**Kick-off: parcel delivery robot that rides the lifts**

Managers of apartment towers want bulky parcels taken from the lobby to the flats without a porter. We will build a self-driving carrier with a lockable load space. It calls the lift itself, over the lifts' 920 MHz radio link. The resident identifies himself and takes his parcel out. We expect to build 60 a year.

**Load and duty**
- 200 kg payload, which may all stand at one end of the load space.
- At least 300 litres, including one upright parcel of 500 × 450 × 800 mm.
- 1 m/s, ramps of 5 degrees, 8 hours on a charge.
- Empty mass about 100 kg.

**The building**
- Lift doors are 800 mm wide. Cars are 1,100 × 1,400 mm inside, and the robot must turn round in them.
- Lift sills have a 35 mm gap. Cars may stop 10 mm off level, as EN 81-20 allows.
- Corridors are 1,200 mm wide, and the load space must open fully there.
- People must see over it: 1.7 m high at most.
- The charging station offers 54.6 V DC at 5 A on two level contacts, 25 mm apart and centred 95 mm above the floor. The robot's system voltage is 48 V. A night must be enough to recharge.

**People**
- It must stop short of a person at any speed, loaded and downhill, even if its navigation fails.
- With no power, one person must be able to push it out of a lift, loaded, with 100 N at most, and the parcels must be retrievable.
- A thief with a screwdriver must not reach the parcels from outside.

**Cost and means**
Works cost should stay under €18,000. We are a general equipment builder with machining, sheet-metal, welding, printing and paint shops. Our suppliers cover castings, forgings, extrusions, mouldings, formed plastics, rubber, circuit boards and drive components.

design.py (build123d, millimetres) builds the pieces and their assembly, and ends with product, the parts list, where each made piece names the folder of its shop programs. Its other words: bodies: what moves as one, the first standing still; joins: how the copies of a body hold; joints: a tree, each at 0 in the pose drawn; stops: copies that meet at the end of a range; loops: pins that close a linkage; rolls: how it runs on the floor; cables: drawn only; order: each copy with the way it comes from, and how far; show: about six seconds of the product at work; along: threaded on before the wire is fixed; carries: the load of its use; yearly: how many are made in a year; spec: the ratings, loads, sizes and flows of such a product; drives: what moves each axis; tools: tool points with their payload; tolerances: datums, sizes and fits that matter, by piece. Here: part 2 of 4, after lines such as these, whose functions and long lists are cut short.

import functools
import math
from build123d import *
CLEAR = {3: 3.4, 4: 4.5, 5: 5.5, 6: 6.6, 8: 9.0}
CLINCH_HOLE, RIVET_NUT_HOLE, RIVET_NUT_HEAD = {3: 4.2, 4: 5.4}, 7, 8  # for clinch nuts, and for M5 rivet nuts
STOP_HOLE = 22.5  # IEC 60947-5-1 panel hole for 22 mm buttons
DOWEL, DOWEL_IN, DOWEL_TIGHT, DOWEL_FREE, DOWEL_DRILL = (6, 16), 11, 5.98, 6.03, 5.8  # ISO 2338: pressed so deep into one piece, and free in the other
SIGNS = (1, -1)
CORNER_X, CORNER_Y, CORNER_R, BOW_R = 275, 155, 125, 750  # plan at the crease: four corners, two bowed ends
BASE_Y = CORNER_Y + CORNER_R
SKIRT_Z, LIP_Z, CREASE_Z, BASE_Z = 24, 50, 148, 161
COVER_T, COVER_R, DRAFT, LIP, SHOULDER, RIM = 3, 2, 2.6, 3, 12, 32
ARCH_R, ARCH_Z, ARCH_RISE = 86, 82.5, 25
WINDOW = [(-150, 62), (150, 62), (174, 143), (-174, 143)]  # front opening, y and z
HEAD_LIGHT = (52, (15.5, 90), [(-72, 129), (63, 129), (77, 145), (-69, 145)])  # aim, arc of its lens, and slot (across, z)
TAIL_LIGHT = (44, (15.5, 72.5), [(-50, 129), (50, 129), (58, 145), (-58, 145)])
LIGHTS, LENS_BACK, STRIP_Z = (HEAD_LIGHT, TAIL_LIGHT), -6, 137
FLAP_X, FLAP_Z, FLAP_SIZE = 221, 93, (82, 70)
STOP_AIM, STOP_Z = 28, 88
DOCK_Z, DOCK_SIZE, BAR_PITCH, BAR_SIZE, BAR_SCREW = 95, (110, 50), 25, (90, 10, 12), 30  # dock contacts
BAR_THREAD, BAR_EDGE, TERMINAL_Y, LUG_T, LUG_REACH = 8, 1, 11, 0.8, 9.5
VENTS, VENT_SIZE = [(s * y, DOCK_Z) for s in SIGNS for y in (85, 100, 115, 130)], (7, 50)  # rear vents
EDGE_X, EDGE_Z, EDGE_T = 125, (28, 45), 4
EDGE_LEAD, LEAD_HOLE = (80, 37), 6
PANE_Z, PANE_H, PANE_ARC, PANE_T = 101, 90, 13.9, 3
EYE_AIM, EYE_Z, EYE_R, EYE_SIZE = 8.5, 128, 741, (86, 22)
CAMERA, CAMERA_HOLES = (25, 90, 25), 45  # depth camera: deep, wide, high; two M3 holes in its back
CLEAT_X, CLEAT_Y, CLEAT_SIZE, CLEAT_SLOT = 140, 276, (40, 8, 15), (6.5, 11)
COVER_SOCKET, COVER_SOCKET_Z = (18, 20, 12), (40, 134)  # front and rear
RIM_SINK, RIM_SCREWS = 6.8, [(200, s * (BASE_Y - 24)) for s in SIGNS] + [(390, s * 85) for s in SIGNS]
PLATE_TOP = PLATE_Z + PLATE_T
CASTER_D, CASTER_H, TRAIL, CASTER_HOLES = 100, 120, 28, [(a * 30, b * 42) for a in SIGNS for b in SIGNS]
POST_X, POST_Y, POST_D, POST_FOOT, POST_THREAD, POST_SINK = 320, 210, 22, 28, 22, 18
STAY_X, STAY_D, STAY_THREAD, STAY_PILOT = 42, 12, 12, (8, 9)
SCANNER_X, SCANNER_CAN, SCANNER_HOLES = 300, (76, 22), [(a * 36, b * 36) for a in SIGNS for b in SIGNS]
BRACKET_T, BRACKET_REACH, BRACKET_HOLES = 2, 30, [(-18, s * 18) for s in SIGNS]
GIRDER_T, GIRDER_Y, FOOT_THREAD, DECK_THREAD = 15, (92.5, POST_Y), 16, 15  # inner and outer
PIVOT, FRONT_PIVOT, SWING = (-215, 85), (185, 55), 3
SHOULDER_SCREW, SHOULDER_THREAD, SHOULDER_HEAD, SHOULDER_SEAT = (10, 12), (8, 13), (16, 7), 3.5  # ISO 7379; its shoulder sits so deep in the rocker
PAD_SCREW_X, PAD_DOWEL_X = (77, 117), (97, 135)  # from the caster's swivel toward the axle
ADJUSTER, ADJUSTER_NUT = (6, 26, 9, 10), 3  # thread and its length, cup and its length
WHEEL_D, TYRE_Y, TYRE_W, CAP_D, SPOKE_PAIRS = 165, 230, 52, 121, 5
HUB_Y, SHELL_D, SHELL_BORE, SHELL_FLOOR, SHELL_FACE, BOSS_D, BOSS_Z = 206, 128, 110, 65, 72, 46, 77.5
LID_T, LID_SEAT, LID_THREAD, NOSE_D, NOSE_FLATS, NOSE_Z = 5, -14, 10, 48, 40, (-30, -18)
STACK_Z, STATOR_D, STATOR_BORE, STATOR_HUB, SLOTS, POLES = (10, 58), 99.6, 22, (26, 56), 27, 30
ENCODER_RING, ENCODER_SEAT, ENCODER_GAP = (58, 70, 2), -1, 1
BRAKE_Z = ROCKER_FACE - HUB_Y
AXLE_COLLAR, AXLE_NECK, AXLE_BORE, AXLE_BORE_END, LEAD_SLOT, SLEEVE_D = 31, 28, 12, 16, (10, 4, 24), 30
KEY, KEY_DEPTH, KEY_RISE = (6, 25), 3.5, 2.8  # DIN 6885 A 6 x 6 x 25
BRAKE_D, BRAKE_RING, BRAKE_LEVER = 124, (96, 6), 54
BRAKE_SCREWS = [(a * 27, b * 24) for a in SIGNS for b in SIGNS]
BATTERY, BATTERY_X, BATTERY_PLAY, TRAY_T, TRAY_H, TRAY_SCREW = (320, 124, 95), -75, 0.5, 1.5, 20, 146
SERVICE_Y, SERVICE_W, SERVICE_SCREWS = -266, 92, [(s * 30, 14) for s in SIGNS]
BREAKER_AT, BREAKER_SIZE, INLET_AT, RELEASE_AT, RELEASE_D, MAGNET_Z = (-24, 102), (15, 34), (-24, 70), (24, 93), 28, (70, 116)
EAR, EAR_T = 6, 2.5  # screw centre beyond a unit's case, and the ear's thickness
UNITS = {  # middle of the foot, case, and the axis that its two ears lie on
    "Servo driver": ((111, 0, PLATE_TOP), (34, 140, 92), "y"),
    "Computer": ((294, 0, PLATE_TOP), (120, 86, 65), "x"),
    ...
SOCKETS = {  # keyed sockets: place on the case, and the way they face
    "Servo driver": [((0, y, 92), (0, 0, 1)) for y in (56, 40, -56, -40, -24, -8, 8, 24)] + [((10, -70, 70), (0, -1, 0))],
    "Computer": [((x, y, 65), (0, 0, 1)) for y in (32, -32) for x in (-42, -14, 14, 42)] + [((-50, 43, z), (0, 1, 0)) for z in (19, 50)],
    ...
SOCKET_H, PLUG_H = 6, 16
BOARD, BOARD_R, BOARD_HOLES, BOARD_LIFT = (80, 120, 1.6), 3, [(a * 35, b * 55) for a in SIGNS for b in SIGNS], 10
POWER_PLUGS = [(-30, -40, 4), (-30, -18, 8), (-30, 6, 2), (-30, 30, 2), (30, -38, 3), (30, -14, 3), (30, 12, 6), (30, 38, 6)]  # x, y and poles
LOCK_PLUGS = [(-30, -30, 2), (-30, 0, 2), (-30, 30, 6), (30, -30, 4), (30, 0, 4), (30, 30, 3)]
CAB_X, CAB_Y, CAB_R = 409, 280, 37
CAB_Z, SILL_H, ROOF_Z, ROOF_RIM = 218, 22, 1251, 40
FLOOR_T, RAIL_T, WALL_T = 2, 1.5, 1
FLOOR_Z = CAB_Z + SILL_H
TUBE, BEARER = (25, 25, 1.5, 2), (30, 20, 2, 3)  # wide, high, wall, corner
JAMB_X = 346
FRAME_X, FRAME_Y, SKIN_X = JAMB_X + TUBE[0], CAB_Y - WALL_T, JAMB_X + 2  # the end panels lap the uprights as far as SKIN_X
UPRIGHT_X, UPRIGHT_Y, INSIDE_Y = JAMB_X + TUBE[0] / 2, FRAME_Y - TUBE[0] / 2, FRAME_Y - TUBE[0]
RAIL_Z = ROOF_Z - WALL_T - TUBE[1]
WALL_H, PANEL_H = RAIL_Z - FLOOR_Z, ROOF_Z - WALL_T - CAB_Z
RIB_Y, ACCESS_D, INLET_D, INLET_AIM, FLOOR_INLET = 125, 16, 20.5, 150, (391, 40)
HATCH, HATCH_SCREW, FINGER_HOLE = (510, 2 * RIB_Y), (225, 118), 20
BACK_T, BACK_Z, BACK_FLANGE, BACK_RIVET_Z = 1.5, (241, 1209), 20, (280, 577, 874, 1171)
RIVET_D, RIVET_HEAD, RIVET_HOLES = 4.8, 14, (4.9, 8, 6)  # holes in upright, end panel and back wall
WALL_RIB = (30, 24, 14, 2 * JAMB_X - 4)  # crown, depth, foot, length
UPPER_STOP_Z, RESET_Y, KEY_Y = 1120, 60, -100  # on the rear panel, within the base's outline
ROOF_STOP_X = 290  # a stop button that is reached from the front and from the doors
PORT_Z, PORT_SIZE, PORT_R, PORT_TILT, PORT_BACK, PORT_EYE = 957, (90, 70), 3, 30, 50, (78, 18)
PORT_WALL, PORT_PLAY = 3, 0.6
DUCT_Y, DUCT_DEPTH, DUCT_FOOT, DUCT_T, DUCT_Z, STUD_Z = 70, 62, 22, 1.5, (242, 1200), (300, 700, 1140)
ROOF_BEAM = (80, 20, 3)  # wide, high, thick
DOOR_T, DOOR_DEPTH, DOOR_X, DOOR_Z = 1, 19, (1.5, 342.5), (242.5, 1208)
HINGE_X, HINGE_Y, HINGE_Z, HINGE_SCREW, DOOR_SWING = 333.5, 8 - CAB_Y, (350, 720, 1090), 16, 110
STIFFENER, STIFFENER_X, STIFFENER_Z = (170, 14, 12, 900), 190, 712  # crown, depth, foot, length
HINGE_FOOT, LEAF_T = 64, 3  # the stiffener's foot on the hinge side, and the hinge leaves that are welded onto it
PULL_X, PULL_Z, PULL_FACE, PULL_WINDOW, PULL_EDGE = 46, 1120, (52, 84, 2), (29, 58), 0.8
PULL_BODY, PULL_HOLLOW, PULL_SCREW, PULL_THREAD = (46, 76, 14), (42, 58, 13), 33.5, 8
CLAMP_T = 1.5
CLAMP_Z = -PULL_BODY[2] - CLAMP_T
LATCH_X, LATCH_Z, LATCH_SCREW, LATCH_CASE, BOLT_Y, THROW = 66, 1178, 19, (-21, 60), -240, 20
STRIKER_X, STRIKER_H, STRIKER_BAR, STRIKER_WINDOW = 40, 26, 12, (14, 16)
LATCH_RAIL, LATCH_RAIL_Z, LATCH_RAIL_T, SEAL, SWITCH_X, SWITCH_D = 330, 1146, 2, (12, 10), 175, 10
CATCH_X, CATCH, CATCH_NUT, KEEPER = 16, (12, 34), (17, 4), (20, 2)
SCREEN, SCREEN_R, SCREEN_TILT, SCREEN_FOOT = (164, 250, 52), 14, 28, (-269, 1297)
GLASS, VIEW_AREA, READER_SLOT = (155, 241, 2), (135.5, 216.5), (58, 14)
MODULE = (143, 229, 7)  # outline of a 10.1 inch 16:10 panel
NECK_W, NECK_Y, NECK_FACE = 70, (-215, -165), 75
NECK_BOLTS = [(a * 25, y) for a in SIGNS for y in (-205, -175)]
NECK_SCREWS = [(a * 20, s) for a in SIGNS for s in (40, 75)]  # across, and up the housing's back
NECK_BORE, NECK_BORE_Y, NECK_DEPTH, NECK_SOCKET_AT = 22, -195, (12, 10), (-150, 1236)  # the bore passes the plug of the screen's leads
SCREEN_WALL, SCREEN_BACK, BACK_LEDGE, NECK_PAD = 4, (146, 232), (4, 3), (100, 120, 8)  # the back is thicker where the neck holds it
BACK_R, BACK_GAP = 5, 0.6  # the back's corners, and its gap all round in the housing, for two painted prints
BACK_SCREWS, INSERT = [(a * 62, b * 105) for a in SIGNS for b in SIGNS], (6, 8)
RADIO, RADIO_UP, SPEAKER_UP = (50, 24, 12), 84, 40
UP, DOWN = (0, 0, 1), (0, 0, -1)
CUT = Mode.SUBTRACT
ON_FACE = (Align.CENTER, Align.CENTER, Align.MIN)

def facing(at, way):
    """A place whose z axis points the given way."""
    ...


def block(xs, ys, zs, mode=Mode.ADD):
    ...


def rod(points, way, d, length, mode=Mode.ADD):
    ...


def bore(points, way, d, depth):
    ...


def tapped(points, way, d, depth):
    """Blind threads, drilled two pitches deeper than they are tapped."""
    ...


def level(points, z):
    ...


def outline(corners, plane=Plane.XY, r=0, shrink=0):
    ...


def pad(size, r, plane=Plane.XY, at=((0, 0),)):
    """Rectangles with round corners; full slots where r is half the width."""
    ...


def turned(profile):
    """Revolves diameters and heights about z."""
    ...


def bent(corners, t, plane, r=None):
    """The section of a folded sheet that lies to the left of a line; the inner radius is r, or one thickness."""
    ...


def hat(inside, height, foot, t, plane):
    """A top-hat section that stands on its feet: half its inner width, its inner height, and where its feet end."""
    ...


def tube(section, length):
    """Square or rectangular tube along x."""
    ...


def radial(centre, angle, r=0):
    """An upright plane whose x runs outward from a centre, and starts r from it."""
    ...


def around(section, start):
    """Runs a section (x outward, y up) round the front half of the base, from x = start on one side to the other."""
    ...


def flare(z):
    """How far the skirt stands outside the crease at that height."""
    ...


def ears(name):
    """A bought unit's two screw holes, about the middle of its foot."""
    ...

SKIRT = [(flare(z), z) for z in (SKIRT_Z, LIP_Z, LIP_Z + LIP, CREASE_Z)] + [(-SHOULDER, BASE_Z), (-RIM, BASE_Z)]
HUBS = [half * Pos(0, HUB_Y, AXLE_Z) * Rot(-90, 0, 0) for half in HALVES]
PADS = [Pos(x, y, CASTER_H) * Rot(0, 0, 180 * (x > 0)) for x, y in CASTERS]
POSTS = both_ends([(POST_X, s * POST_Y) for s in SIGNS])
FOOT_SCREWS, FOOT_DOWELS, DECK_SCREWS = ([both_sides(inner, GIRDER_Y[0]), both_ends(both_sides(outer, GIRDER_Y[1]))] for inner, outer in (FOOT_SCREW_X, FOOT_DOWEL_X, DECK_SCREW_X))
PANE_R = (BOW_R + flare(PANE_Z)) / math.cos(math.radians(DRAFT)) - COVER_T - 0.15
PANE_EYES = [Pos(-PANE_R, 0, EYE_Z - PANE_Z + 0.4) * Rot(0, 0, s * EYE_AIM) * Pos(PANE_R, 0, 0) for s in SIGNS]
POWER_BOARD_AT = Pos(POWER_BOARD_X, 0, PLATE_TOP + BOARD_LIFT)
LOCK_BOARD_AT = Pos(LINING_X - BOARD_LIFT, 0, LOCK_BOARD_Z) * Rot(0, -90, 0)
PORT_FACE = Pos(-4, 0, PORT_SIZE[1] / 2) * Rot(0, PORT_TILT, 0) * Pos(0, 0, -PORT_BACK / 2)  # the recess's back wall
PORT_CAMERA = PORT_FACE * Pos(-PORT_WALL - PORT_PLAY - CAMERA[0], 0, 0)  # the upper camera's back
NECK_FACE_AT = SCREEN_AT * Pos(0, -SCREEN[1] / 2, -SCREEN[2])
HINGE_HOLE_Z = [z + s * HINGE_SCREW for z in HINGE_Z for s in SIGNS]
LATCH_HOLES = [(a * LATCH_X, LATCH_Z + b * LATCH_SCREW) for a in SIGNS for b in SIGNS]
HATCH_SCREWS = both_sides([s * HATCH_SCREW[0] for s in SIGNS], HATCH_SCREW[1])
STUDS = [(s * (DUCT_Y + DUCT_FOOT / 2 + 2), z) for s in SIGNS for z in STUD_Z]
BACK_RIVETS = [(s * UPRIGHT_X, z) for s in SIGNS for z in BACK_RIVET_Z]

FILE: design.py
def make_tyre():
    r, seat, lip, shoulder = WHEEL_D / 2, SHELL_D / 2 + 0.05, CAP_D / 2 + 0.15, HUB_Y + SHELL_FACE - 3 - TYRE_Y
    with BuildPart() as part:
        with BuildSketch(Plane.XZ) as section:
            Polygon((seat, 0), (r, 0), (r, TYRE_W), (lip, TYRE_W), (lip, shoulder), (seat, shoulder), align=None)
            fillet(section.vertices().group_by(Axis.X)[-1], 11)
        revolve(axis=Axis.Z)
    return part.part


def stator_slots(play):
    with BuildSketch(Plane.XY.offset(STACK_Z[0])) as sketch:
        with PolarLocations(0, SLOTS):
            Polygon((35 + play, play - 2), (47 - play, play - 3.3), (47 - play, 3.3 - play), (35 + play, 2 - play), align=None)
            if not play:
                with Locations((STATOR_D / 2 - 1, 0)):
                    Rectangle(5, 2)
    return sketch.sketch


def make_stator_core():
    (a, b), (start, end), web = STACK_Z, STATOR_HUB, sum(STACK_Z) / 2
    with BuildPart() as part:
        turned([(STATOR_BORE, start), (36, start), (36, web - 2), (62, web - 2), (62, a), (STATOR_D, a),
            (STATOR_D, b), (62, b), (62, web + 2), (36, web + 2), (36, end), (STATOR_BORE, end)])
        extrude(stator_slots(0), b - a, mode=CUT)
        block((-KEY[0] / 2, KEY[0] / 2), (0, -STATOR_BORE / 2 - KEY_RISE), STATOR_HUB, CUT)
    return part.part


def make_stator_winding():
    a, b = STACK_Z
    with BuildPart() as part:
        extrude(stator_slots(0.2), b - a)
        turned([(68, a), (68, a - 3), (73, a - 5), (90, a - 5), (95, a - 3), (95, a)])
        turned([(68, b), (68, b + 3), (73, b + 5), (90, b + 5), (95, b + 3), (95, b)])
    return part.part


def make_magnet_ring():
    a, b = STACK_Z[0] - 1, STACK_Z[1] + 1
    with BuildPart() as part:
        turned([(STATOR_D + 1, a), (SHELL_BORE - 0.06, a), (SHELL_BORE - 0.06, b), (STATOR_D + 1, b)])
        with BuildSketch(Plane.XY.offset(a)):
            with PolarLocations(STATOR_D / 2 + 1, POLES):
                Rectangle(3.5, 1)
        extrude(amount=b - a, mode=CUT)
    return part.part


def make_encoder_ring():
    d, big, t = ENCODER_RING
    with BuildPart() as part:
        turned([(d, ENCODER_SEAT), (big, ENCODER_SEAT), (big, ENCODER_SEAT + t), (d, ENCODER_SEAT + t)])
    return part.part


def make_encoder_head():
    """Its hub lies against the axle's collar, which sets the air gap."""
    z = ENCODER_SEAT + ENCODER_RING[2] + ENCODER_GAP
    with BuildPart() as part:
        turned([(AXLE_NECK + 0.06, 0), (34, 0), (34, z), (ENCODER_RING[1], z), (ENCODER_RING[1], z + 1.6), (AXLE_NECK + 0.06, z + 1.6)])
        block((-6, 6), (-21, -28), (z + 1.6, 13))
    return part.part


def make_brake_body():
    """Magnet, armature and pressure plate of a spring-applied brake; a pull on the lever of its release ring lifts the armature."""
    ring, step = BRAKE_RING[0], BRAKE_Z + BRAKE_RING[1]
    way, nose = SLEEVE_D + 2, NOSE_D + 4
    with BuildPart() as part:
        turned([(way, BRAKE_Z), (ring, BRAKE_Z), (ring, step), (BRAKE_D, step), (BRAKE_D, -20), (nose, -20), (nose, -23),
            (110, -23), (110, -27), (nose, -27), (nose, -32), (way, -32)])
        with BuildSketch(Plane.XY.offset(-27)):
            with PolarLocations(BRAKE_D / 2, 3):
                Rectangle(44, 86)
        extrude(amount=4, mode=CUT)
        block((-5, 5), (2 - ring / 2, -BRAKE_LEVER - 4), (BRAKE_Z + 0.5, step - 0.5))
        bore(level(BRAKE_SCREWS, BRAKE_Z), UP, 5, 14)
    return part.part


def make_brake_disc():
    with BuildPart() as part:
        with BuildSketch(Plane.XY.offset(-26.8)):
            Circle(54)
            Circle(NOSE_D / 2 + 0.05, mode=CUT)
            with Locations(*((s * (NOSE_FLATS / 2 + 5.05), 0) for s in SIGNS)):
                Rectangle(10, 30)
        extrude(amount=3.6)
    return part.part


def make_key():
    with BuildPart() as part:
        extrude(pad((KEY[0] - 0.02, KEY[1] - 0.2), KEY[0] / 2, Plane.XZ), KEY[0])
    return part.part


def make_bearing_ring(size, outer):
    d, big, w = size
    race = d + 0.32 * (big - d)
    a, b = (race + 0.4, big) if outer else (d, race)
    with BuildPart() as part:
        turned([(a, 0.5), (a + 1, 0), (b - 1, 0), (b, 0.5), (b, w - 0.5), (b - 1, w), (a + 1, w), (a, w - 0.5)])
    return part.part


# ================================================================ base covers
def across(centre, angle):
    """An upright plane through a centre that looks outward at that angle."""
    out = radial(centre, angle).x_dir
    return Plane((*centre, 0), x_dir=Vector(UP).cross(out), z_dir=out)


def light_slot(light, centre, side, shrink=0):
    aim, _, slot = light
    return outline([(side * u, z) for u, z in slot], across(centre, side * aim), 3.5 - shrink, shrink)


def arch():
    return pad((2 * ARCH_R, 2 * ARCH_R + ARCH_RISE), ARCH_R, Plane.XZ, [(0, ARCH_Z)])


def window():
    return outline(WINDOW, Plane.YZ, 8)


def dock_opening():
    return pad((DOCK_SIZE[0] + 2, DOCK_SIZE[1] + 2), 7, Plane.YZ, [(0, DOCK_Z)])


def vents():
    return pad(VENT_SIZE, VENT_SIZE[0] / 2, Plane.YZ, VENTS)


def flap_opening():
    return pad(FLAP_SIZE, 4, Plane.XZ, [(FLAP_X, FLAP_Z)])


def cover_shell(light):
    """What both covers share; its draft lets it leave the forming tool."""
    with BuildPart() as part:
        around(bent(SKIRT, COVER_T, Plane.XY, COVER_R), 0)
        extrude(arch(), 2 * BASE_Y, both=True, mode=CUT)
        for s in SIGNS:
            extrude(light_slot(light, (CORNER_X, s * CORNER_Y), s), 2 * CORNER_R, mode=CUT)
        with Locations(*level(RIM_SCREWS, BASE_Z)):
            CounterSinkHole(CLEAR[3] / 2, RIM_SINK / 2, COVER_T, 90)
        bore([(CORNER_X, *EDGE_LEAD)], (1, 0, 0), LEAD_HOLE, BOW_R)
    return part.part


def make_front_cover():
    with BuildPart() as part:
        add(cover_shell(HEAD_LIGHT))
        extrude(window(), BOW_R, dir=(1, 0, 0), mode=CUT)
    return part.part


def make_rear_cover():
    with BuildPart() as part:
        add(cover_shell(TAIL_LIGHT))
        extrude(dock_opening(), BOW_R, mode=CUT)
        extrude(vents(), BOW_R, mode=CUT)
        extrude(flap_opening(), -2 * BASE_Y, mode=CUT)
        bore([(CORNER_X, CORNER_Y, STOP_Z)], radial((0, 0), STOP_AIM).x_dir, STOP_HOLE, 2 * CORNER_R)
    return part.part


def make_service_flap():
    """Lies flush in the rear cover; two magnets hold it to the service bracket, and a push on its rear edge tips it out."""
    with BuildPart() as part:
        extrude(outline([(flare(z) - t, z - FLAP_Z) for z, t in ((55, 0), (135, 0), (135, COVER_T), (55, COVER_T))], Plane.YZ), FLAP_SIZE[0], both=True)
        extrude(pad((FLAP_SIZE[0] - 2, FLAP_SIZE[1] - 2), 3, Plane.XZ), 20, both=True, mode=Mode.INTERSECT)
        seats = [(0, -SERVICE_Y - BASE_Y, z - FLAP_Z) for z in MAGNET_Z]
        rod(seats, (0, 1, 0), 14, BASE_Y + SERVICE_Y + 1)
        bore(seats, (0, 1, 0), 10.2, 3)
    return part.part


def lens(light, side):
    """A corner light's diffuser: a plug that fills the slot, on a flange that is bonded behind it."""
    _, (first, last), slot = light
    low, high = slot[0][1] - 5, slot[2][1] + 1
    start, axis, arc = radial((0, 0), side * first, CORNER_R), Axis((0, 0, 0), (0, 0, side)), last - first
    with BuildPart() as part:
        revolve(outline([(LENS_BACK + 1, low), (flare(low) + 0.8, low), (flare(high) + 0.8, high), (LENS_BACK + 1, high)], start), axis, arc)
        extrude(light_slot(light, (0, 0), side, 0.3), 2 * CORNER_R, mode=Mode.INTERSECT)
        revolve(outline([(LENS_BACK, low), (flare(low) - COVER_T - 0.15, low), (flare(high) - COVER_T - 0.15, high), (LENS_BACK, high)], start), axis, arc)
    return part.part


def make_left_lens():
    return lens(HEAD_LIGHT, 1)


def make_right_lens():
    return lens(HEAD_LIGHT, -1)


def make_tail_lens():
    return lens(TAIL_LIGHT, 1)


def make_light_strip():
    with BuildPart() as part:
        revolve(outline([(-2.5, -5), (0, -5), (0, 5), (-2.5, 5)], radial((0, 0), -26, CORNER_R + LENS_BACK - 0.05)), Axis.Z, 52)
    return part.part


def make_front_window():
    """Smoked acrylic, bent hot to the bow of the front cover."""
    with BuildPart() as part:
        section = [(-PANE_T, -PANE_H / 2), (0, -PANE_H / 2), (0, PANE_H / 2), (-PANE_T, PANE_H / 2)]
        revolve(outline(section, radial((-PANE_R, 0), -PANE_ARC, PANE_R)), Axis((-PANE_R, 0, 0), UP), 2 * PANE_ARC)
        for eye in PANE_EYES:
            extrude(eye * pad(EYE_SIZE, 8, Plane.YZ), 10, both=True, mode=CUT)
    return part.part


def make_camera_bezel():
    """A funnel in the front window that a depth camera looks through."""
    w, h = EYE_SIZE
    with BuildPart() as part:
        extrude(pad((w - 0.4, h - 0.4), 7.8, Plane.YZ), -4.5)
        with BuildSketch(Plane.YZ):
            RectangleRounded(w - 3, h - 3, 6.5)
        with BuildSketch(Plane.YZ.offset(-4.5)):
            RectangleRounded(w - 12, h - 8, 4.5)
        loft(mode=CUT)
    return part.part


def make_cleat():
    """Bonded inside a cover's lip; as the cover slides on, its flared slot runs over a pin in the bottom plate."""
    (length, inside, height), (width, depth) = CLEAT_SIZE, CLEAT_SLOT
    face = [(BASE_Y + flare(PLATE_TOP + z) - COVER_T - 0.1 - CLEAT_Y, z) for z in (0, height)]
    side = [(-length / 2, width / 2 + 2.5), (-length / 4, width / 2), (length / 4, width / 2), (length / 2, width / 2 + 2.5)]
    with BuildPart() as part:
        extrude(outline([(-inside, 0), *face, (-inside, height)], Plane.YZ), length / 2, both=True)
        extrude(outline(side + [(-x, -y) for x, y in side]), depth, dir=UP, mode=CUT)
    return part.part


def make_safety_edge():
    low, high = EDGE_Z
    with BuildPart() as part:
        around(outline([(flare(z) + t + 0.05, z) for z, t in ((low, 0), (low + 1.5, EDGE_T), (high - 1.5, EDGE_T), (high, 0))]), EDGE_X)
    return part.part


# ================================================================ cabinet frame
BEARER_L, FLOOR_RAIL_L, PILOT_HOLE = 2 * UPRIGHT_X - BEARER[0], 2 * CAB_Y - 4, STAY_PILOT[0] + 0.5
RIB_THREADS = [(s * HATCH_SCREW[0], HATCH_SCREW[1] - RIB_Y, BEARER[1] / 2) for s in SIGNS]


def make_floor_rail():
    with BuildPart() as part:
        tube(BEARER, FLOOR_RAIL_L)
    return part.part


def make_bearer():
    """The screws into the posts go in through its top, and clamp its lower wall."""
    with BuildPart() as part:
        tube(BEARER, BEARER_L)
        bore([(s * POST_X, 0, 0) for s in SIGNS], UP, ACCESS_D + 2, BEARER[1])
        bore([(s * POST_X, 0, 0) for s in SIGNS], DOWN, CLEAR[8], BEARER[1])
        bore([(STAY_X, 0, 0)], DOWN, PILOT_HOLE, BEARER[1])
    return part.part


def make_floor_rib():
    """Lies half under the cargo floor and half under its hatch."""
    with BuildPart() as part:
        tube(BEARER, BEARER_L)
        bore(RIB_THREADS, DOWN, 4, BEARER[2] + 1)
    return part.part


HATCH_RIB_L = 2 * RIB_Y - BEARER[0]


def make_hatch_rib():
    """Frames an end of the hatch."""
    with BuildPart() as part:
        tube(BEARER, HATCH_RIB_L)
    return part.part


def up_the_tube(heights):
    return [(z - FLOOR_Z - WALL_H / 2, TUBE[0] / 2, 0) for z in heights]


def make_door_jamb():
    with BuildPart() as part:
        tube(TUBE, WALL_H)
        with Locations(*(facing(p, (0, 1, 0)) for p in up_the_tube(HINGE_HOLE_Z))):
            CounterSinkHole(RIVET_NUT_HOLE / 2, RIVET_NUT_HEAD / 2, TUBE[2] + 1, 90)
    return part.part


def make_back_upright():
    with BuildPart() as part:
        tube(TUBE, WALL_H)
        bore(up_the_tube(BACK_RIVET_Z), (0, -1, 0), RIVET_HOLES[0], TUBE[2] + 1)
    return part.part


def make_roof_rail():
    with BuildPart() as part:
        tube(TUBE, 2 * FRAME_X)
    return part.part


def make_cross_rail():
    with BuildPart() as part:
        tube(TUBE, 2 * INSIDE_Y)
    return part.part


def make_roof_beam():
    """Takes a knock on the screen into both roof rails."""
    w, h, t = ROOF_BEAM
    with BuildPart() as part:
        extrude(bent([(w / 2, -h), (w / 2, 0), (-w / 2, 0), (-w / 2, -h)], t, Plane.XZ), INSIDE_Y, both=True)
        neck_holes(t)
    return part.part


# ================================================================ cabinet skin
def neck_holes(t):
    bore(level(NECK_BOLTS, 0), DOWN, CLEAR[5], t)
    bore([(0, NECK_BORE_Y, 0)], DOWN, NECK_BORE + 2, t)


def lid(t, rim, inset):
    """A plate so far inside the cabinet's outline, its top at z = 0, with a flange folded down each long side."""
    y = CAB_Y + t
    extrude(pad((2 * (CAB_X - inset), 2 * (CAB_Y - inset)), CAB_R - inset), -t)
    for s in SIGNS:
        block((-SKIN_X - 2, SKIN_X + 2), (s * (y - 3 * t), s * y), (-t, 0), CUT)
    extrude(bent([(y, -rim), (y, 0), (-y, 0), (-y, -rim)], t, Plane.YZ), SKIN_X, both=True)


def wrap(grow, t, height):
    """A sheet round one end of the cabinet, with a straight tail beyond each corner; its outer face lies so far outside the walls."""
    x, y = CAB_X + grow, CAB_Y + grow
    extrude(bent([(SKIN_X, -y), (x, -y), (x, y), (SKIN_X, y)], t, Plane.XY, CAB_R + grow - t), height, dir=UP)


def end_panel(back):
    """Its tails lap the uprights, and sill end and roof end lap its foot and top; the back wall's rivets pass through the tail on that side."""
    wrap(0, WALL_T, PANEL_H)
    bore([(UPRIGHT_X, back * CAB_Y, z - CAB_Z) for z in BACK_RIVET_Z], (0, -back, 0), RIVET_HOLES[1], WALL_T)


def make_cargo_floor():
    with BuildPart() as part:
        lid(FLOOR_T, SILL_H, WALL_T)
        bore(level(POSTS, 0), DOWN, ACCESS_D, FLOOR_T)
        bore([(*FLOOR_INLET, 0)], DOWN, INLET_D, FLOOR_T)
        extrude(pad(HATCH, 10), -FLOOR_T, mode=CUT)
    return part.part


def make_floor_hatch():
    """Lies flush in the cargo floor, over the deck's lid."""
    with BuildPart() as part:
        extrude(pad((HATCH[0] - 1, HATCH[1] - 1), 9.5), FLOOR_T)
        bore(level(HATCH_SCREWS, 0), UP, CLEAR[4] + 0.5, FLOOR_T)
        bore([(HATCH_SCREW[0], 0, 0)], UP, FINGER_HOLE, FLOOR_T)
    return part.part


def make_sill_end():
    with BuildPart() as part:
        wrap(FLOOR_T, FLOOR_T, SILL_H)
    return part.part


def make_roof():
    with BuildPart() as part:
        lid(WALL_T, ROOF_RIM, 0)
        neck_holes(WALL_T)
        bore([(ROOF_STOP_X, 0, 0)], DOWN, STOP_HOLE, WALL_T)
    return part.part


def make_roof_end():
    with BuildPart() as part:
        wrap(WALL_T, WALL_T, ROOF_RIM)
    return part.part


def make_rear_panel():
    with BuildPart() as part:
        end_panel(-1)
        bore([(CAB_X, -y, UPPER_STOP_Z - CAB_Z) for y in (0, RESET_Y, KEY_Y)], (-1, 0, 0), STOP_HOLE, WALL_T)
    return part.part


def make_front_panel():
    with BuildPart() as part:
        end_panel(1)
        extrude(pad(PORT_SIZE, PORT_R, Plane.YZ, [(0, PORT_Z - CAB_Z)]), CAB_X, mode=CUT)
    return part.part


def make_back_wall():
    """Riveted to the uprights; between them its top and bottom edges are folded in."""
    (low, high), edge = BACK_Z, 2 * BACK_T
    with BuildPart() as part:
        extrude(bent([(-BACK_FLANGE, low), (BACK_T, low), (BACK_T, high), (-BACK_FLANGE, high)], BACK_T, Plane.YZ), WALL_RIB[3] / 2, both=True)
        block((2 - FRAME_X, FRAME_X - 2), (0, BACK_T), (low + edge, high - edge))
        bore([(x, 0, z) for x, z in BACK_RIVETS], (0, 1, 0), RIVET_HOLES[2], BACK_T)
    return part.part


def top_hat(crown, depth, foot, length, t):
    with BuildPart() as part:
        extrude(hat(crown / 2, depth - t, crown / 2 + foot, t, Plane.XY), length / 2, both=True)
    return part.part


def make_stiffener():
    """Closes a door to a box, so that its unlatched corner can't be twisted open. Its wide foot carries the hinge leaves and the load of their stops."""
    crown, depth, foot, length = STIFFENER
    x, y = crown / 2, depth - DOOR_T
    with BuildPart() as part:
        extrude(bent([(-x - foot, 0), (-x, 0), (-x, y), (x, y), (x, 0), (x + HINGE_FOOT, 0)], DOOR_T, Plane.XY), length / 2, both=True)
    return part.part


def make_wall_rib():
    """Spans the back wall from upright to upright."""
    return top_hat(*WALL_RIB, BACK_T)


def make_cable_cover():
    """Shields the harness, the upper camera and the lock board from the cargo."""
    with BuildPart() as part:
        section = Plane((0, 0, DUCT_Z[0]), x_dir=(0, 1, 0), z_dir=UP)
        extrude(hat(DUCT_Y, DUCT_DEPTH, DUCT_Y + DUCT_FOOT, DUCT_T, section), DUCT_Z[1] - DUCT_Z[0], dir=UP)
        bore([(0, y, z) for y, z in STUDS], (-1, 0, 0), CLEAR[5] + 0.5, DUCT_T)
    return part.part


def make_camera_recess():
    """The pocket behind the end window: its back wall aims the camera at the floor ahead."""
    w, h = PORT_SIZE
    foot = (PORT_FACE * Pos(0, 0, -PORT_BACK / 2)).position
    deep, high = CAMERA[0] + PORT_PLAY, CAMERA[2] + PORT_PLAY
    sleeve = PORT_CAMERA * Pos(deep / 2, 0, 0)
    with BuildPart() as part:
        extrude(pad((w + 20, h + 20), 6, Plane.YZ), -3)
        extrude(outline([(0, -h / 2 - 4), (0, h / 2 + 4), (-6, h / 2 + 4), (foot.X - 4, foot.Z - 1)], Plane.XZ), w / 2 + 3, both=True)
        with Locations(sleeve):
            Box(deep + 2 * PORT_WALL, w + 6, high + 2 * PORT_WALL)
            Box(deep, w + 6, high, mode=CUT)
        for s in SIGNS:  # lead-in at each end
            mouth = sleeve * Plane((0, s * (w / 2 + 3), 0), x_dir=(1, 0, 0), z_dir=(0, -s, 0)).location
            extrude(mouth * outline([(a * (deep / 2 + 1), b * (high / 2 + 1)) for a, b in ((1, 1), (-1, 1), (-1, -1), (1, -1))]), 2, dir=(0, -s, 0), taper=30, mode=CUT)
        extrude(outline([(0, -h / 2), (0, h / 2), (-4, h / 2), (foot.X, foot.Z)], Plane.XZ), w / 2, both=True, mode=CUT)
        extrude(PORT_FACE * pad(PORT_EYE, 4, Plane.YZ), -PORT_WALL - 1, mode=CUT)
        with Locations(*(PORT_CAMERA * facing((0, s * CAMERA_HOLES / 2, 0), (-1, 0, 0)) for s in SIGNS)):
            Cylinder(CLEAR[3] / 2, PORT_WALL, align=ON_FACE, mode=CUT)
    return part.part


def make_camera_pane():
    with BuildPart() as part:
        extrude(pad((PORT_SIZE[0] - 1, PORT_BACK - 5), 2, Plane.YZ), 2)
        extrude(pad(PORT_EYE, 4, Plane.YZ), 2, mode=CUT)
    return part.part


# ================================================================ doors
def door(side):
    """A shallow pan with its face on y = 0; side is 1 for the leaf that hinges at +x."""
    (x0, x1), (z0, z1), edge = sorted(side * x for x in DOOR_X), DOOR_Z, 2 * DOOR_T
    with BuildPart() as part:
        extrude(bent([(x0, DOOR_DEPTH), (x0, 0), (x1, 0), (x1, DOOR_DEPTH)], DOOR_T, Plane.XY.offset(z0 + edge)), z1 - z0 - 2 * edge, dir=UP)
        extrude(bent([(DOOR_DEPTH, z1), (0, z1), (0, z0), (DOOR_DEPTH, z0)], DOOR_T, Plane.YZ.offset(x0 + edge)), x1 - x0 - 2 * edge, dir=(1, 0, 0))
        for z in HINGE_Z:
            block((side * (DOOR_X[1] - edge), side * JAMB_X), (6, DOOR_DEPTH), (z - 8, z + 8), CUT)
        extrude(pad((PULL_BODY[0] + 0.5, PULL_BODY[1] + 0.5), 3, Plane.XZ, [(side * PULL_X, PULL_Z)]), -DOOR_T, mode=CUT)
    return part.part


def make_front_door():
    return door(1)


def make_rear_door():
    return door(-1)


def make_pull():
    """Hollow behind its window, so that a finger hooks under the lip."""
    with BuildPart() as part:
        extrude(pad(PULL_FACE, 3), PULL_FACE[2])
        chamfer(part.faces().sort_by(Axis.Z)[-1].edges(), PULL_EDGE)
        extrude(pad(PULL_BODY, 3), -PULL_BODY[2])
        extrude(pad(PULL_HOLLOW, 3.5, Plane.XY.offset(-PULL_BODY[2])), PULL_HOLLOW[2], mode=CUT)
        extrude(pad(PULL_WINDOW, 3.5), PULL_BODY[2], both=True, mode=CUT)
        tapped([(0, s * PULL_SCREW, -PULL_BODY[2]) for s in SIGNS], UP, 3, PULL_THREAD)
    return part.part


def make_pull_clamp():
    """Shuts the pull's back; its legs press on the door's skin, by the 0.2 that the coats add."""
    x = PULL_BODY[0] / 2 + 2 + CLAMP_T
    with BuildPart() as part:
        extrude(bent([(-x, -DOOR_T), (-x, CLAMP_Z), (x, CLAMP_Z), (x, -DOOR_T)], CLAMP_T, Plane.XZ), PULL_BODY[1] / 2 + 2, both=True)
        bore([(0, s * PULL_SCREW, CLAMP_Z) for s in SIGNS], UP, CLEAR[3], CLAMP_T)
    return part.part


def make_striker():
    """Welded inside a door. Its window leaves the bolt 3 mm above and below, and its long end bar blocks the bolt while the door is ajar."""
    edge = BOLT_Y + 5.5 + CAB_Y - DOOR_T
    with BuildPart() as part:
        extrude(bent([(-BRACKET_T / 2, edge + STRIKER_BAR), (-BRACKET_T / 2, 0), (22, 0)], BRACKET_T, Plane.XY), STRIKER_H / 2, both=True)
        extrude(pad(STRIKER_WINDOW, 1, Plane.YZ, [(edge - STRIKER_WINDOW[0] / 2, 0)]), BRACKET_T, both=True, mode=CUT)
    return part.part


def make_latch_rail():
    """Welded to the header and both jambs; it stops the doors, and carries their latches, catches and switches."""
    t = LATCH_RAIL_T
    with BuildPart() as part:
        extrude(bent([(0, RAIL_Z + 15), (0, LATCH_RAIL_Z), (20, LATCH_RAIL_Z)], t, Plane.YZ), FRAME_X - 3, both=True)
        extrude(pad((14, STRIKER_H + 8), 2, Plane.XZ, [(s * (STRIKER_X - 2), LATCH_Z) for s in SIGNS]), -t, mode=CUT)
        block((-ROOF_BEAM[0] / 2 - 5, ROOF_BEAM[0] / 2 + 5), (0, t), (RAIL_Z + 3, ROOF_Z), CUT)
        for s in SIGNS:
            block((s * (JAMB_X - 2), s * FRAME_X), (0, t), (RAIL_Z - 1, ROOF_Z), CUT)
        bore([(x, 0, z) for x, z in LATCH_HOLES], (0, 1, 0), CLINCH_HOLE[4], t)
        bore([(s * SWITCH_X, 0, LATCH_Z) for s in SIGNS], (0, 1, 0), SWITCH_D + 0.3, t)
        bore([(s * CATCH_X, 0, LATCH_Z) for s in SIGNS], (0, 1, 0), CATCH[0] + 0.5, t)
    return part.part


def make_door_stop():
    with BuildPart() as part:
        extrude(bent([(0, 16), (0, 0), (18, 0)], RAIL_T, Plane.YZ), LATCH_RAIL, both=True)
    return part.part


def make_door_seal():
    with BuildPart() as part:
        extrude(pad((2 * LATCH_RAIL - 4, SEAL[0]), 1, Plane.XZ), SEAL[1])
    return part.part


HINGE_ARM = 135  # the way the fixed arm leaves the pin, in degrees from x


def make_hinge_arm():
    """The fixed half of a concealed hinge: a gooseneck that reaches from behind the jamb into the door."""
    x, y = UPRIGHT_X - HINGE_X, -INSIDE_Y - HINGE_Y
    knee = y + 4.2
    reach = knee / math.sin(math.radians(HINGE_ARM))
    with BuildPart() as part:
        with BuildSketch():
            Circle(5)
            with Locations(Rot(0, 0, HINGE_ARM) * Pos(reach / 2, 0)):
                SlotCenterToCenter(reach, 8)
            with Locations(((x + 8.2 - knee) / 2, knee)):
                SlotCenterToCenter(x + 8.2 + knee, 8.4)
            Circle(2.55, mode=CUT)
        extrude(amount=5, both=True)
        block((x - 11, x + 12.4), (y, y + 4), (-HINGE_SCREW - 8, HINGE_SCREW + 8))
        bore([(x, y, s * HINGE_SCREW) for s in SIGNS], (0, 1, 0), CLEAR[5], 4)
    return part.part


def make_hinge_leaf():
    """The door's half, with the pin and the lug that ends the swing."""
    seat = 2 * DOOR_T - CAB_Y - HINGE_Y
    with BuildPart() as part:
        rod([(0, 0, -14)], UP, 13.8, 28)
        block((-10, 10), (-10, seat), (-14, 14), CUT)
        with Locations(Rot(0, 0, HINGE_ARM - DOOR_SWING) * Pos(0, 6)):
            Box(20, 20, 10.2, mode=CUT)
        block((-10, 0), (seat + LEAF_T, 10), (-5.1, 5.1), CUT)
        block((-32, 4), (seat, seat + LEAF_T), (-20, 20))
        bore([(0, 0, -5.1)], UP, 10.6, 10.2)
        rod([(0, 0, -14)], UP, 5, 28)
    return part.part


BOLT_AXIS = BOLT_Y + INSIDE_Y - LATCH_RAIL_T

def make_latch_body():
    y, (nose, tail) = BOLT_AXIS, LATCH_CASE
    with BuildPart() as part:
        block((nose, tail), (0, 26), (-13, 13))
        block((-15, 15), (0, 2), (-LATCH_SCREW - 5, LATCH_SCREW + 5))
        bore([(0, 0, s * LATCH_SCREW) for s in SIGNS], (0, 1, 0), CLEAR[4], 2)
        block((nose, 0), (y - 5.1, y + 5.1), (-5.1, 5.1), CUT)
        block((0, 4 + THROW), (y - 7.1, y + 7.1), (-7.1, 7.1), CUT)
        block((-0.1, 4.1 + THROW), (y, 26), (-2.1, 2.1), CUT)
    return part.part


def make_latch_bolt():
    """A self-locking screw drives it both ways, and its tapered nose draws the door in against the seals.

    The knob, for anyone inside, and the key cylinder's cable unhook it from the screw.
    """
    y, tip = BOLT_AXIS, LATCH_CASE[0] + 1 - THROW
    with BuildPart() as part:
        extrude(outline([(tip, y - 5), (0, y - 5), (0, y + 5), (tip + 8, y + 5), (tip, y + 1)]), 5, both=True)
        block((0, 4), (y - 7, y + 7), (-7, 7))
        rod([(2, y, 0)], (0, 1, 0), 3.8, 16)
        rod([(2, 26.5, 0)], (0, 1, 0), 12, 6)
    return part.part


# ================================================================ screen
def on_neck(up):
    """y and height over the roof of a point so far up the screen's back."""
    at = (NECK_FACE_AT * Pos(0, up, 0)).position
    return at.Y, at.Z - ROOF_Z


NECK_START = (NECK_Y[0] - on_neck(0)[0]) / math.sin(math.radians(SCREEN_TILT))
NECK_PROFILE = [(NECK_Y[0], 0), (NECK_Y[1], 0), (NECK_Y[1], on_neck(NECK_START + NECK_FACE)[1]), on_neck(NECK_START + NECK_FACE), on_neck(NECK_START)]
NECK_THREADS = [tuple((Pos(0, 0, -ROOF_Z) * NECK_FACE_AT * Pos(x, up, 0)).position) for x, up in NECK_SCREWS]
NECK_INWARD = (0, math.cos(math.radians(SCREEN_TILT)), -math.sin(math.radians(SCREEN_TILT)))


def make_screen_neck():
    with BuildPart() as part:
        extrude(outline(NECK_PROFILE, Plane.YZ), NECK_W / 2, both=True)
        bore([(0, NECK_BORE_Y, 0)], UP, NECK_BORE, 150)
        tapped(level(NECK_BOLTS, 0), UP, 5, NECK_DEPTH[0])
        tapped(NECK_THREADS, NECK_INWARD, 4, NECK_DEPTH[1])
    return part.part


def between_bosses(size, r, z):
    """An opening in the screen's housing that leaves a boss in each corner."""
    with BuildSketch(Plane.XY.offset(z)) as sketch:
        RectangleRounded(*size, r)
        with Locations(*((x + math.copysign(13, x), y + math.copysign(13, y)) for x, y in BACK_SCREWS)):
            RectangleRounded(40, 40, 7, mode=CUT)
    return sketch.sketch


def make_screen_housing():
    """Carries display and reader; it comes off the screen's back after four screws."""
    (w, h, depth), wall, (ledge, ledge_t) = SCREEN, SCREEN_WALL, BACK_LEDGE
    inside, seat = (w - 2 * wall, h - 2 * wall), wall - depth
    bosses = seat + INSERT[1] + 3
    with BuildPart() as part:
        extrude(pad(SCREEN, SCREEN_R), -depth)
        fillet(part.faces().sort_by(Axis.Z)[0].edges(), 7)
        fillet(part.faces().sort_by(Axis.Z)[-1].edges(), 2.5)
        extrude(pad((GLASS[0] + 1, GLASS[1] + 1), 9), -GLASS[2] - 0.3, mode=CUT)
        extrude(pad((MODULE[0] + 1, MODULE[1] + 1), 1), -6, mode=CUT)
        extrude(pad(inside, SCREEN_R - wall, Plane.XY.offset(-6)), bosses + 6, mode=CUT)
        extrude(between_bosses(inside, SCREEN_R - wall, bosses), seat + ledge_t - bosses, mode=CUT)
        extrude(between_bosses([size - 2 * ledge for size in SCREEN_BACK], 3, seat), ledge_t, mode=CUT)
        extrude(pad([size + 2 * BACK_GAP for size in SCREEN_BACK], BACK_R + BACK_GAP, Plane.XY.offset(-depth)), wall, mode=CUT)
        bore(level(BACK_SCREWS, seat), UP, INSERT[0] + 0.1, INSERT[1])
        extrude(pad(READER_SLOT, 5, Plane.XZ, [(0, -depth / 2 - 2)]), h, mode=CUT)
    return part.part


def make_screen_back():
    """Screwed to the neck from inside; it carries speaker and radio."""
    foot, (wide, high, thick) = -SCREEN[1] / 2, NECK_PAD
    slot = NECK_BORE / math.sin(math.radians(SCREEN_TILT))
    middle = NECK_START + (NECK_BORE_Y - NECK_Y[0]) / math.sin(math.radians(SCREEN_TILT))
    with BuildPart() as part:
        extrude(pad(SCREEN_BACK, BACK_R), SCREEN_WALL)
        extrude(pad(NECK_PAD, 8, at=[(0, foot + 16 + high / 2)]), thick)
        bore([(x, foot + up, 0) for x, up in NECK_SCREWS] + level(BACK_SCREWS, 0), UP, CLEAR[4], thick)
        extrude(pad((NECK_BORE, slot), NECK_BORE / 2, at=[(0, foot + middle)]), thick, mode=CUT)
        with BuildSketch():  # speaker grille
            with Locations((0, SPEAKER_UP)), GridLocations(6, 6, 5, 5):
                Circle(1.5)
        extrude(amount=SCREEN_WALL, mode=CUT)
    return part.part


def make_screen_glass():
    with BuildPart() as part:
        extrude(pad(GLASS, 8.5), -GLASS[2])
        extrude(pad(VIEW_AREA, 1), -GLASS[2], mode=CUT)
    return part.part


def make_screen_panel():
    with BuildPart() as part:
        extrude(pad(VIEW_AREA, 1), -GLASS[2])
        extrude(pad(MODULE, 1, Plane.XY.offset(-GLASS[2])), -MODULE[2])
        block((-45, 45), (-30, 50), (-9, -24))
    return part.part


def make_card_reader():
    with BuildPart() as part:
        block((-33, 33), (0, 16), (-10, 10))
        extrude(pad((READER_SLOT[0] - 10, READER_SLOT[1] - 6), 3, Plane.XZ), 2)
    return part.part


def make_speaker():
    with BuildPart() as part:
        turned([(36, 0), (44, 0), (44, 4), (26, 9), (26, 16), (0, 16), (0, 5), (12, 5)])
    return part.part


def make_radio():
    """Stuck high on the screen's back, where no metal screens its antennas."""
    with BuildPart() as part:
        extrude(pad(RADIO, 2), RADIO[2])
        for s in SIGNS:
            rod([(s * RADIO[0] / 2, 0, RADIO[2] / 2)], (s, 0, 0), 8, 40)
    return part.part


# ================================================================ bought units
def make_caster_plate():
    with BuildPart() as part:
        extrude(pad((80, 104), 8), -4)
        turned([(0, -4), (64, -4), (64, -10), (14, -10), (14, -15), (24, -15), (24, -18), (0, -18)])
        bore(level(CASTER_HOLES, 0), DOWN, CLEAR[8], 4)
    return part.part


def make_caster_fork():
    z = CASTER_D / 2 - CASTER_H
    with BuildPart() as part:
        turned([(14.1, -10.1), (60, -10.1), (60, -17), (50, -22), (0, -22), (0, -18.1), (24.2, -18.1), (24.2, -14.9), (14.1, -14.9)])
        extrude(outline([(22, -21), (-26, -21), (-TRAIL - 13, z - 12), (-TRAIL + 12, z - 12)], Plane.XZ, 4), 6, both=True)
        bore([(-TRAIL, -6, z)], (0, 1, 0), 12.1, 12)
    return part.part


def make_caster_wheel():
    half = [(0, 25), (22, 25), (26, 22), (76, 22), (80, 25), (CASTER_D - 6, 25), (CASTER_D, 22), (CASTER_D, 10), (CASTER_D - 6, 7), (24, 7), (24, 6.1), (12, 6.1)]
    with BuildPart() as part:
        turned(half + [(d, -z) for d, z in reversed(half)])
    return part.part


def sockets(name):
    for at, way in SOCKETS[name]:
        with Locations(facing(at, way)):
            Box(10, 10, SOCKET_H, align=ON_FACE)
            with Locations((5, 0, 0)):
                Box(2, 3, SOCKET_H, align=ON_FACE)


def make_unit(name):
    """A cased unit with two ears and its keyed sockets."""
    _, (x, y, z), axis = UNITS[name]
    with BuildPart() as part:
        extrude(pad((x, y), 3), z)
        extrude(pad((x + 4 * EAR, min(y, 30)) if axis == "x" else (min(x, 30), y + 4 * EAR), 3), EAR_T)
        bore(level(ears(name), 0), UP, CLEAR[4], EAR_T)
        if name == "Computer":
            with Locations((0, 0, z)), GridLocations(0, 8, 1, 6):
                Box(x, 4, 24, mode=CUT)
        if name == "Servo driver":
            with Locations((x / 2, 0, z / 2 + 5)), GridLocations(0, 10, 1, 13):
                Box(12, 6, z, mode=CUT)
        sockets(name)
    return part.part


def make_battery():
    """It is lifted by its webbing handle."""
    top = BATTERY[2]
    with BuildPart() as part:
        extrude(pad(BATTERY, 6), top)
        chamfer(part.faces().sort_by(Axis.Z)[-1].edges(), 3)
        block((-155, -116), (-20, 20), (top, top + 20))
        sockets("Battery")
        extrude(bent([(-55, top - 1), (-35, top + 18), (35, top + 18), (55, top - 1)], 2, Plane.YZ, 6), 12, both=True)
    return part.part


def make_board_plug(poles):
    """A Micro-Fit header with its latched plug; an odd number of poles stands in one row."""
    rows = 2 - poles % 2
    wide = 1.4 + 3 * rows
    with BuildPart() as part:
        Box(wide, 3.6 + 3 * poles // rows, PLUG_H, align=ON_FACE)
        block((wide / 2, wide / 2 + 1.5), (-2, 2), (6, PLUG_H - 2))
    return part.part


def make_cover_socket():
    """Gathers all the leads of a cover, or of the screen; its foot is bonded on."""
    deep, wide, high = COVER_SOCKET
    with BuildPart() as part:
        block((-deep, 0), (-wide / 2, wide / 2), (-high / 2, high / 2))
        block((-deep, 8 - deep), (2 - wide / 2, wide / 2 - 2), (2 - high / 2, high / 2 - 2), CUT)
    return part.part


def make_cover_plug():
    deep, wide, high = COVER_SOCKET
    with BuildPart() as part:
        block((-deep - 14, 8 - deep), (2.01 - wide / 2, wide / 2 - 2.01), (2.01 - high / 2, high / 2 - 2.01))
    return part.part


def make_lug():
    """A ring lug with its barrel bent off at a right angle."""
    with BuildPart() as part:
        extrude(pad((LUG_REACH + 7.5, 8), 4, at=[(LUG_REACH / 2 - 0.25, 0)]), -LUG_T)
        rod([(LUG_REACH, 0, 0)], DOWN, 4.5, 10)
        bore([(0, 0, 0)], DOWN, 4.3, LUG_T)
    return part.part


def make_scanner():
    """Its flange lies on the deck, and its can hangs through."""
    with BuildPart() as part:
        extrude(pad((90, 90), 12), 8)
        turned([(0, -SCANNER_CAN[1]), (SCANNER_CAN[0], -SCANNER_CAN[1]), (SCANNER_CAN[0], 16), (66, 16), (72, 48), (68, 54), (0, 54)])
        bore(level(SCANNER_HOLES, 0), UP, 3, 7)
    return part.part


def make_depth_camera():
    with BuildPart() as part:
        extrude(pad(CAMERA[1:], 10, Plane.YZ), CAMERA[0])
        bore([(CAMERA[0], y, 0) for y in (-27, -8, 10, 27)], (-1, 0, 0), 9, 1)
        bore([(0, s * CAMERA_HOLES / 2, 0) for s in SIGNS], (1, 0, 0), 3, 4)
    return part.part


def make_stop_button():
    with BuildPart() as part:
        turned([(0, -28), (22, -28), (22, 0), (28, 0), (28, 5), (18, 6), (18, 11), (31, 12), (32, 17), (27, 21), (14, 23), (0, 23)])
    return part.part


def make_reset_button():
    with BuildPart() as part:
        turned([(0, -28), (22, -28), (22, 0), (28, 0), (28, 4), (26, 6), (22, 6), (22, 5), (0, 5)])
    return part.part


def make_key_cylinder():
    """Draws both latch bolts by cable when the power is gone."""
    with BuildPart() as part:
        turned([(0, -32), (22, -32), (22, 0), (28, 0), (26, 3), (0, 3)])
        block((-4, 4), (-1, 1), (-12, 3), CUT)
    return part.part


def make_brake_release():
    """Its cam pulls the release cables of both brakes, and stays past centre; its switch keeps the drives off meanwhile."""
    with BuildPart() as part:
        turned([(0, -30), (RELEASE_D, -30), (RELEASE_D, 0), (RELEASE_D + 6, 0), (RELEASE_D + 6, 2), (10.1, 2), (10.1, -6), (14.2, -6), (14.2, -9.2), (0, -9.2)])
    return part.part


def make_release_knob():
    with BuildPart() as part:
        turned([(0, -9.1), (14, -9.1), (14, -6.1), (10, -6.1), (10, 2.1), (RELEASE_D, 2.1), (RELEASE_D, 3), (0, 3)])
        extrude(pad((6, RELEASE_D + 6), 3, Plane.XY.offset(3)), 8)
    return part.part


def make_ring_nut(d, flats, height=4):
    with BuildPart() as part:
        turned([(d, 0), (flats, 0), (flats, height), (d, height)])
        with PolarLocations(flats / 2, 4, 45):
            Box(2, 3, 2 * height, mode=CUT)
    return part.part


def make_panel_socket(d):
    with BuildPart() as part:
        turned([(0, -16), (d, -16), (d, 0), (d + 4, 0), (d + 4, 2), (d - 1, 2), (d - 1, 8), (d - 4, 8), (d - 4, 2), (0, 2)])
    return part.part


def make_harness_plug():
    with BuildPart() as part:
        turned([(0, 2), (15.98, 2), (15.98, 8), (22, 8), (22, 38), (0, 38)])
        rod([(0, 0, 30)], (1, 0, 0), 14, 20)
    return part.part


def make_breaker():
    w, h = BREAKER_SIZE
    with BuildPart() as part:
        Box(w + 4, h + 4, 2, align=ON_FACE)
        block((-w / 2, w / 2), (-h / 2, h / 2), (-30, 0))
        extrude(outline([(-10, 2), (10, 2), (10, 7), (0, 4), (-10, 3)], Plane.YZ), 5, both=True)
    return part.part


def make_door_switch():
    with BuildPart() as part:
        turned([(0, -16), (SWITCH_D, -16), (SWITCH_D, 0), (SWITCH_D + 4, 0), (SWITCH_D + 4, 2), (0, 2)])
    return part.part


def make_rivet_nut():
    """As set: its sleeve bulges behind the tube's wall."""
    d, wall = RIVET_NUT_HOLE, -TUBE[2]
    with BuildPart() as part:
        turned([(5, 0), (RIVET_NUT_HEAD, 0), (d, (d - RIVET_NUT_HEAD) / 2), (d, wall), (d + 2.5, wall), (d + 2.5, wall - 1), (d, wall - 1.5), (d, -11), (5, -11)])
    return part.part


def make_blind_rivet():
    """As set: its sleeve bulges behind the tube's wall, and its large flange covers the back wall's loose hole."""
    d, grip = RIVET_D, -BACK_T - WALL_T - TUBE[2]
    with BuildPart() as part:
        turned([(0, 1.8), (d, 1.8), (RIVET_HEAD, 0.4), (RIVET_HEAD, 0), (d, 0), (d, grip), (d + 2, grip), (d + 2, grip - 1.5), (d, grip - 3), (0, grip - 4)])
    return part.part


def make_grommet(d, t):
    with BuildPart() as part:
        turned([(d - 6, -2), (d + 5, -2), (d + 5, 0), (d, 0), (d, t), (d + 2, t), (d - 1, t + 2), (d - 6, t + 2)])
    return part.part


def make_cable_mount():
    with BuildPart() as part:
        extrude(pad((20, 20), 2), 1.5)
        extrude(pad((22, 33), 5, Plane.XZ, [(0, 17)]), 2.4, both=True)
        extrude(pad((20, 31), 4, Plane.XZ, [(0, 17)]), 2.4, both=True, mode=CUT)
    return part.part


def make_blanking_plug():
    d = ACCESS_D - 0.2
    with BuildPart() as part:
        turned([(0, 1), (d + 2, 1), (d + 4, 0), (d, 0), (d, -FLOOR_T), (d + 0.9, -FLOOR_T), (d - 1, -7), (d - 2, -7), (d - 2, 0), (0, 0)])
        with PolarLocations(0, 2, angular_range=180):
            Box(d + 2, 1.5, 7, align=(Align.CENTER, Align.CENTER, Align.MAX), mode=CUT)
    return part.part


# ================================================================ fasteners
KEYS = {"ISO4762": {3: 2.5, 4: 3, 5: 4, 6: 5, 8: 6}, "ISO7380": {3: 2, 4: 2.5, 5: 3}, "ISO10642": {3: 2, 6: 4, 8: 5}}


@functools.cache
def make_screw(name):
    standard, size = name.split(" M")
    d, length = (int(v) for v in size.split("x"))
    if standard == "ISO4762":
        big = {3: 5.5, 4: 7, 5: 8.5, 6: 10, 8: 13}[d]
        head = [(d, 0), (big, 0), (big, 0.9 * d), (0.9 * big, d)]
    elif standard == "ISO7380":
        head = [(d, 0), (1.9 * d, 0), (1.9 * d, 0.1 * d), (1.5 * d, 0.35 * d), (0.8 * d, 0.55 * d)]
    else:
        head = [(d, -0.62 * d), (2.24 * d, 0)]
    top = head[-1][1]
    with BuildPart() as part:
        turned([(0, -length), (0.8 * d, -length), (d, 0.1 * d - length), *head, (0, top)])
        with BuildSketch(Plane.XY.offset(top)):
            RegularPolygon(KEYS[standard][d] / 2, 6, major_radius=False)
        extrude(amount=-0.45 * d, mode=CUT)
    return part.part


def make_sleeve(*steps, hole=0):
    """Small round parts, as (diameter, from, to) steps with one bore."""
    with BuildPart() as part:
        for d, a, b in steps:
            rod([(0, 0, a)], UP, d, b - a)
        if hole:
            Hole(hole / 2)
    return part.part


def hexagon(flats):
    with BuildSketch() as sketch:
        RegularPolygon(flats / 2, 6, major_radius=False)
    return sketch.sketch


def make_spacer_bolt():
    with BuildPart() as part:
        extrude(hexagon(5.5), BOARD_LIFT)
        bore([(0, 0, BOARD_LIFT)], DOWN, 3, BOARD_LIFT - 2)
        rod([(0, 0, 0)], DOWN, 3, 5)
    return part.part


def make_dome_nut():
    """Leaves nothing sharp for a parcel or a hand to catch on."""
    with BuildPart() as part:
        rod([(0, 0, 0)], UP, 7.6, 10)
        fillet(part.faces().sort_by(Axis.Z)[-1].edges(), 3.7)
        extrude(hexagon(8), 4)
        bore([(0, 0, 0)], UP, 5, 6)
    return part.part


def make_shoulder_screw():
    """Its origin lies on the shoulder's seat."""
    (d, length), (core, thread_), (head, high) = SHOULDER_SCREW, SHOULDER_THREAD, SHOULDER_HEAD
    with BuildPart() as part:
        turned([(0, -thread_), (core - 1.5, -thread_), (core, 0.75 - thread_), (core, 0), (d - 0.04, 0), (d - 0.04, length),
            (head, length), (head, length + high - 0.5), (head - 1, length + high), (0, length + high)])
        extrude(Pos(0, 0, length + high) * hexagon(5), -4, mode=CUT)
    return part.part


def make_thin_nut(d, flats, height):
    with BuildPart() as part:
        extrude(hexagon(flats), height)
        bore([(0, 0, 0)], UP, d, height)
    return part.part


ADJUSTER_NOSE = -8  # its thread stands so far out ahead of the cable stop


def make_cable_adjuster():
    """A hollow screw: the sheath seats in its cup, and the wire runs on through."""
    d, length, cup, deep = ADJUSTER
    seat = ADJUSTER_NOSE + length
    with BuildPart() as part:
        turned([(2.5, ADJUSTER_NOSE), (d, ADJUSTER_NOSE), (d, seat), (cup, seat), (cup, seat + deep), (5, seat + deep), (5, seat + 2), (2.5, seat + 2)])
    return part.part


def make_dowel():
    d, length = DOWEL
    with BuildPart() as part:
        rod([(0, 0, 0)], UP, d, length)
        chamfer(part.edges().filter_by(GeomType.CIRCLE), 0.1 * d)
    return part.part


# The screws of wheels, brakes, casters, pads, shackles, girders and posts, and the axle nuts, go in with medium thread locker.
SCREWS = {
    "Girder screw": "ISO10642 M6x20", "Caster screw": "ISO4762 M8x16", "Post screw": "ISO4762 M8x40", "Pad screw": "ISO10642 M8x30",
    "Cable stop screw": "ISO4762 M5x12", "Screen screw": "ISO7380 M4x10",
    "Cabinet screw": "ISO4762 M8x20", "Deck screw": "ISO7380 M5x16", "Stay screw": "ISO7380 M5x12", "Scanner screw": "ISO7380 M3x8",
    "Lid screw": "ISO7380 M4x12", "Brake screw": "ISO4762 M5x40", "Tray screw": "ISO7380 M5x8",
    "Strap screw": "ISO7380 M5x8", "Unit screw": "ISO4762 M4x8", "Sensor screw": "ISO7380 M4x8", "Service screw": "ISO4762 M4x8",
    "Camera screw": "ISO7380 M3x5", "Board screw": "ISO7380 M3x6", "Block screw": "ISO4762 M5x14", "Bar screw": "ISO4762 M4x16",
    "Terminal screw": "ISO4762 M4x8", "Rim screw": "ISO10642 M3x8", "Hatch screw": "ISO7380 M4x8", "Hinge screw": "ISO4762 M5x16",
    "Latch screw": "ISO4762 M4x8", "Pull screw": "ISO7380 M3x8", "Neck bolt": "ISO4762 M5x12", "Neck screw": "ISO7380 M4x16",
    "Recess screw": "ISO7380 M3x6",
}


# ================================================================ assembly
def at_each(places, piece):
    return [place * piece for place in places]


def screws(name, points, way, frames=(Location(),)):
    """Screws whose heads bear at the points and face the given way, in each of the frames."""
    return at_each([frame * facing(p, way) for frame in frames for p in points], make_screw(SCREWS[name]))


def on_axis(z):
    return [hub * Pos(0, 0, z) for hub in HUBS]


def upright_at(x, y, turn):
    return Pos(x, y, FLOOR_Z + WALL_H / 2) * Rot(0, 0, turn) * Rot(0, -90, 0)


def plugs(poles):
    places = [board * Pos(x, y, BOARD[2]) for board, listed in ((POWER_BOARD_AT, POWER_PLUGS), (LOCK_BOARD_AT, LOCK_PLUGS)) for x, y, n in listed if n == poles]
    return at_each(places, make_board_plug(poles))


if __name__ == "__main__":
    X, Y, BACK, RIGHT = (1, 0, 0), (0, 1, 0), (-1, 0, 0), (0, -1, 0)
    bush_places = [facing((x, s * (y + e * GIRDER_T / 2), z), (0, -s * e, 0)) for x, z in (PIVOT, FRONT_PIVOT) for y, e in zip(GIRDER_Y, SIGNS) for s in SIGNS]
    dowel_places = [Pos(x, y, PLATE_TOP + DOWEL_IN - DOWEL[1]) for x, y in sum(FOOT_DOWELS, [])] + [at * Pos(x, 0, -DOWEL_IN) for at in PADS for x in PAD_DOWEL_X]
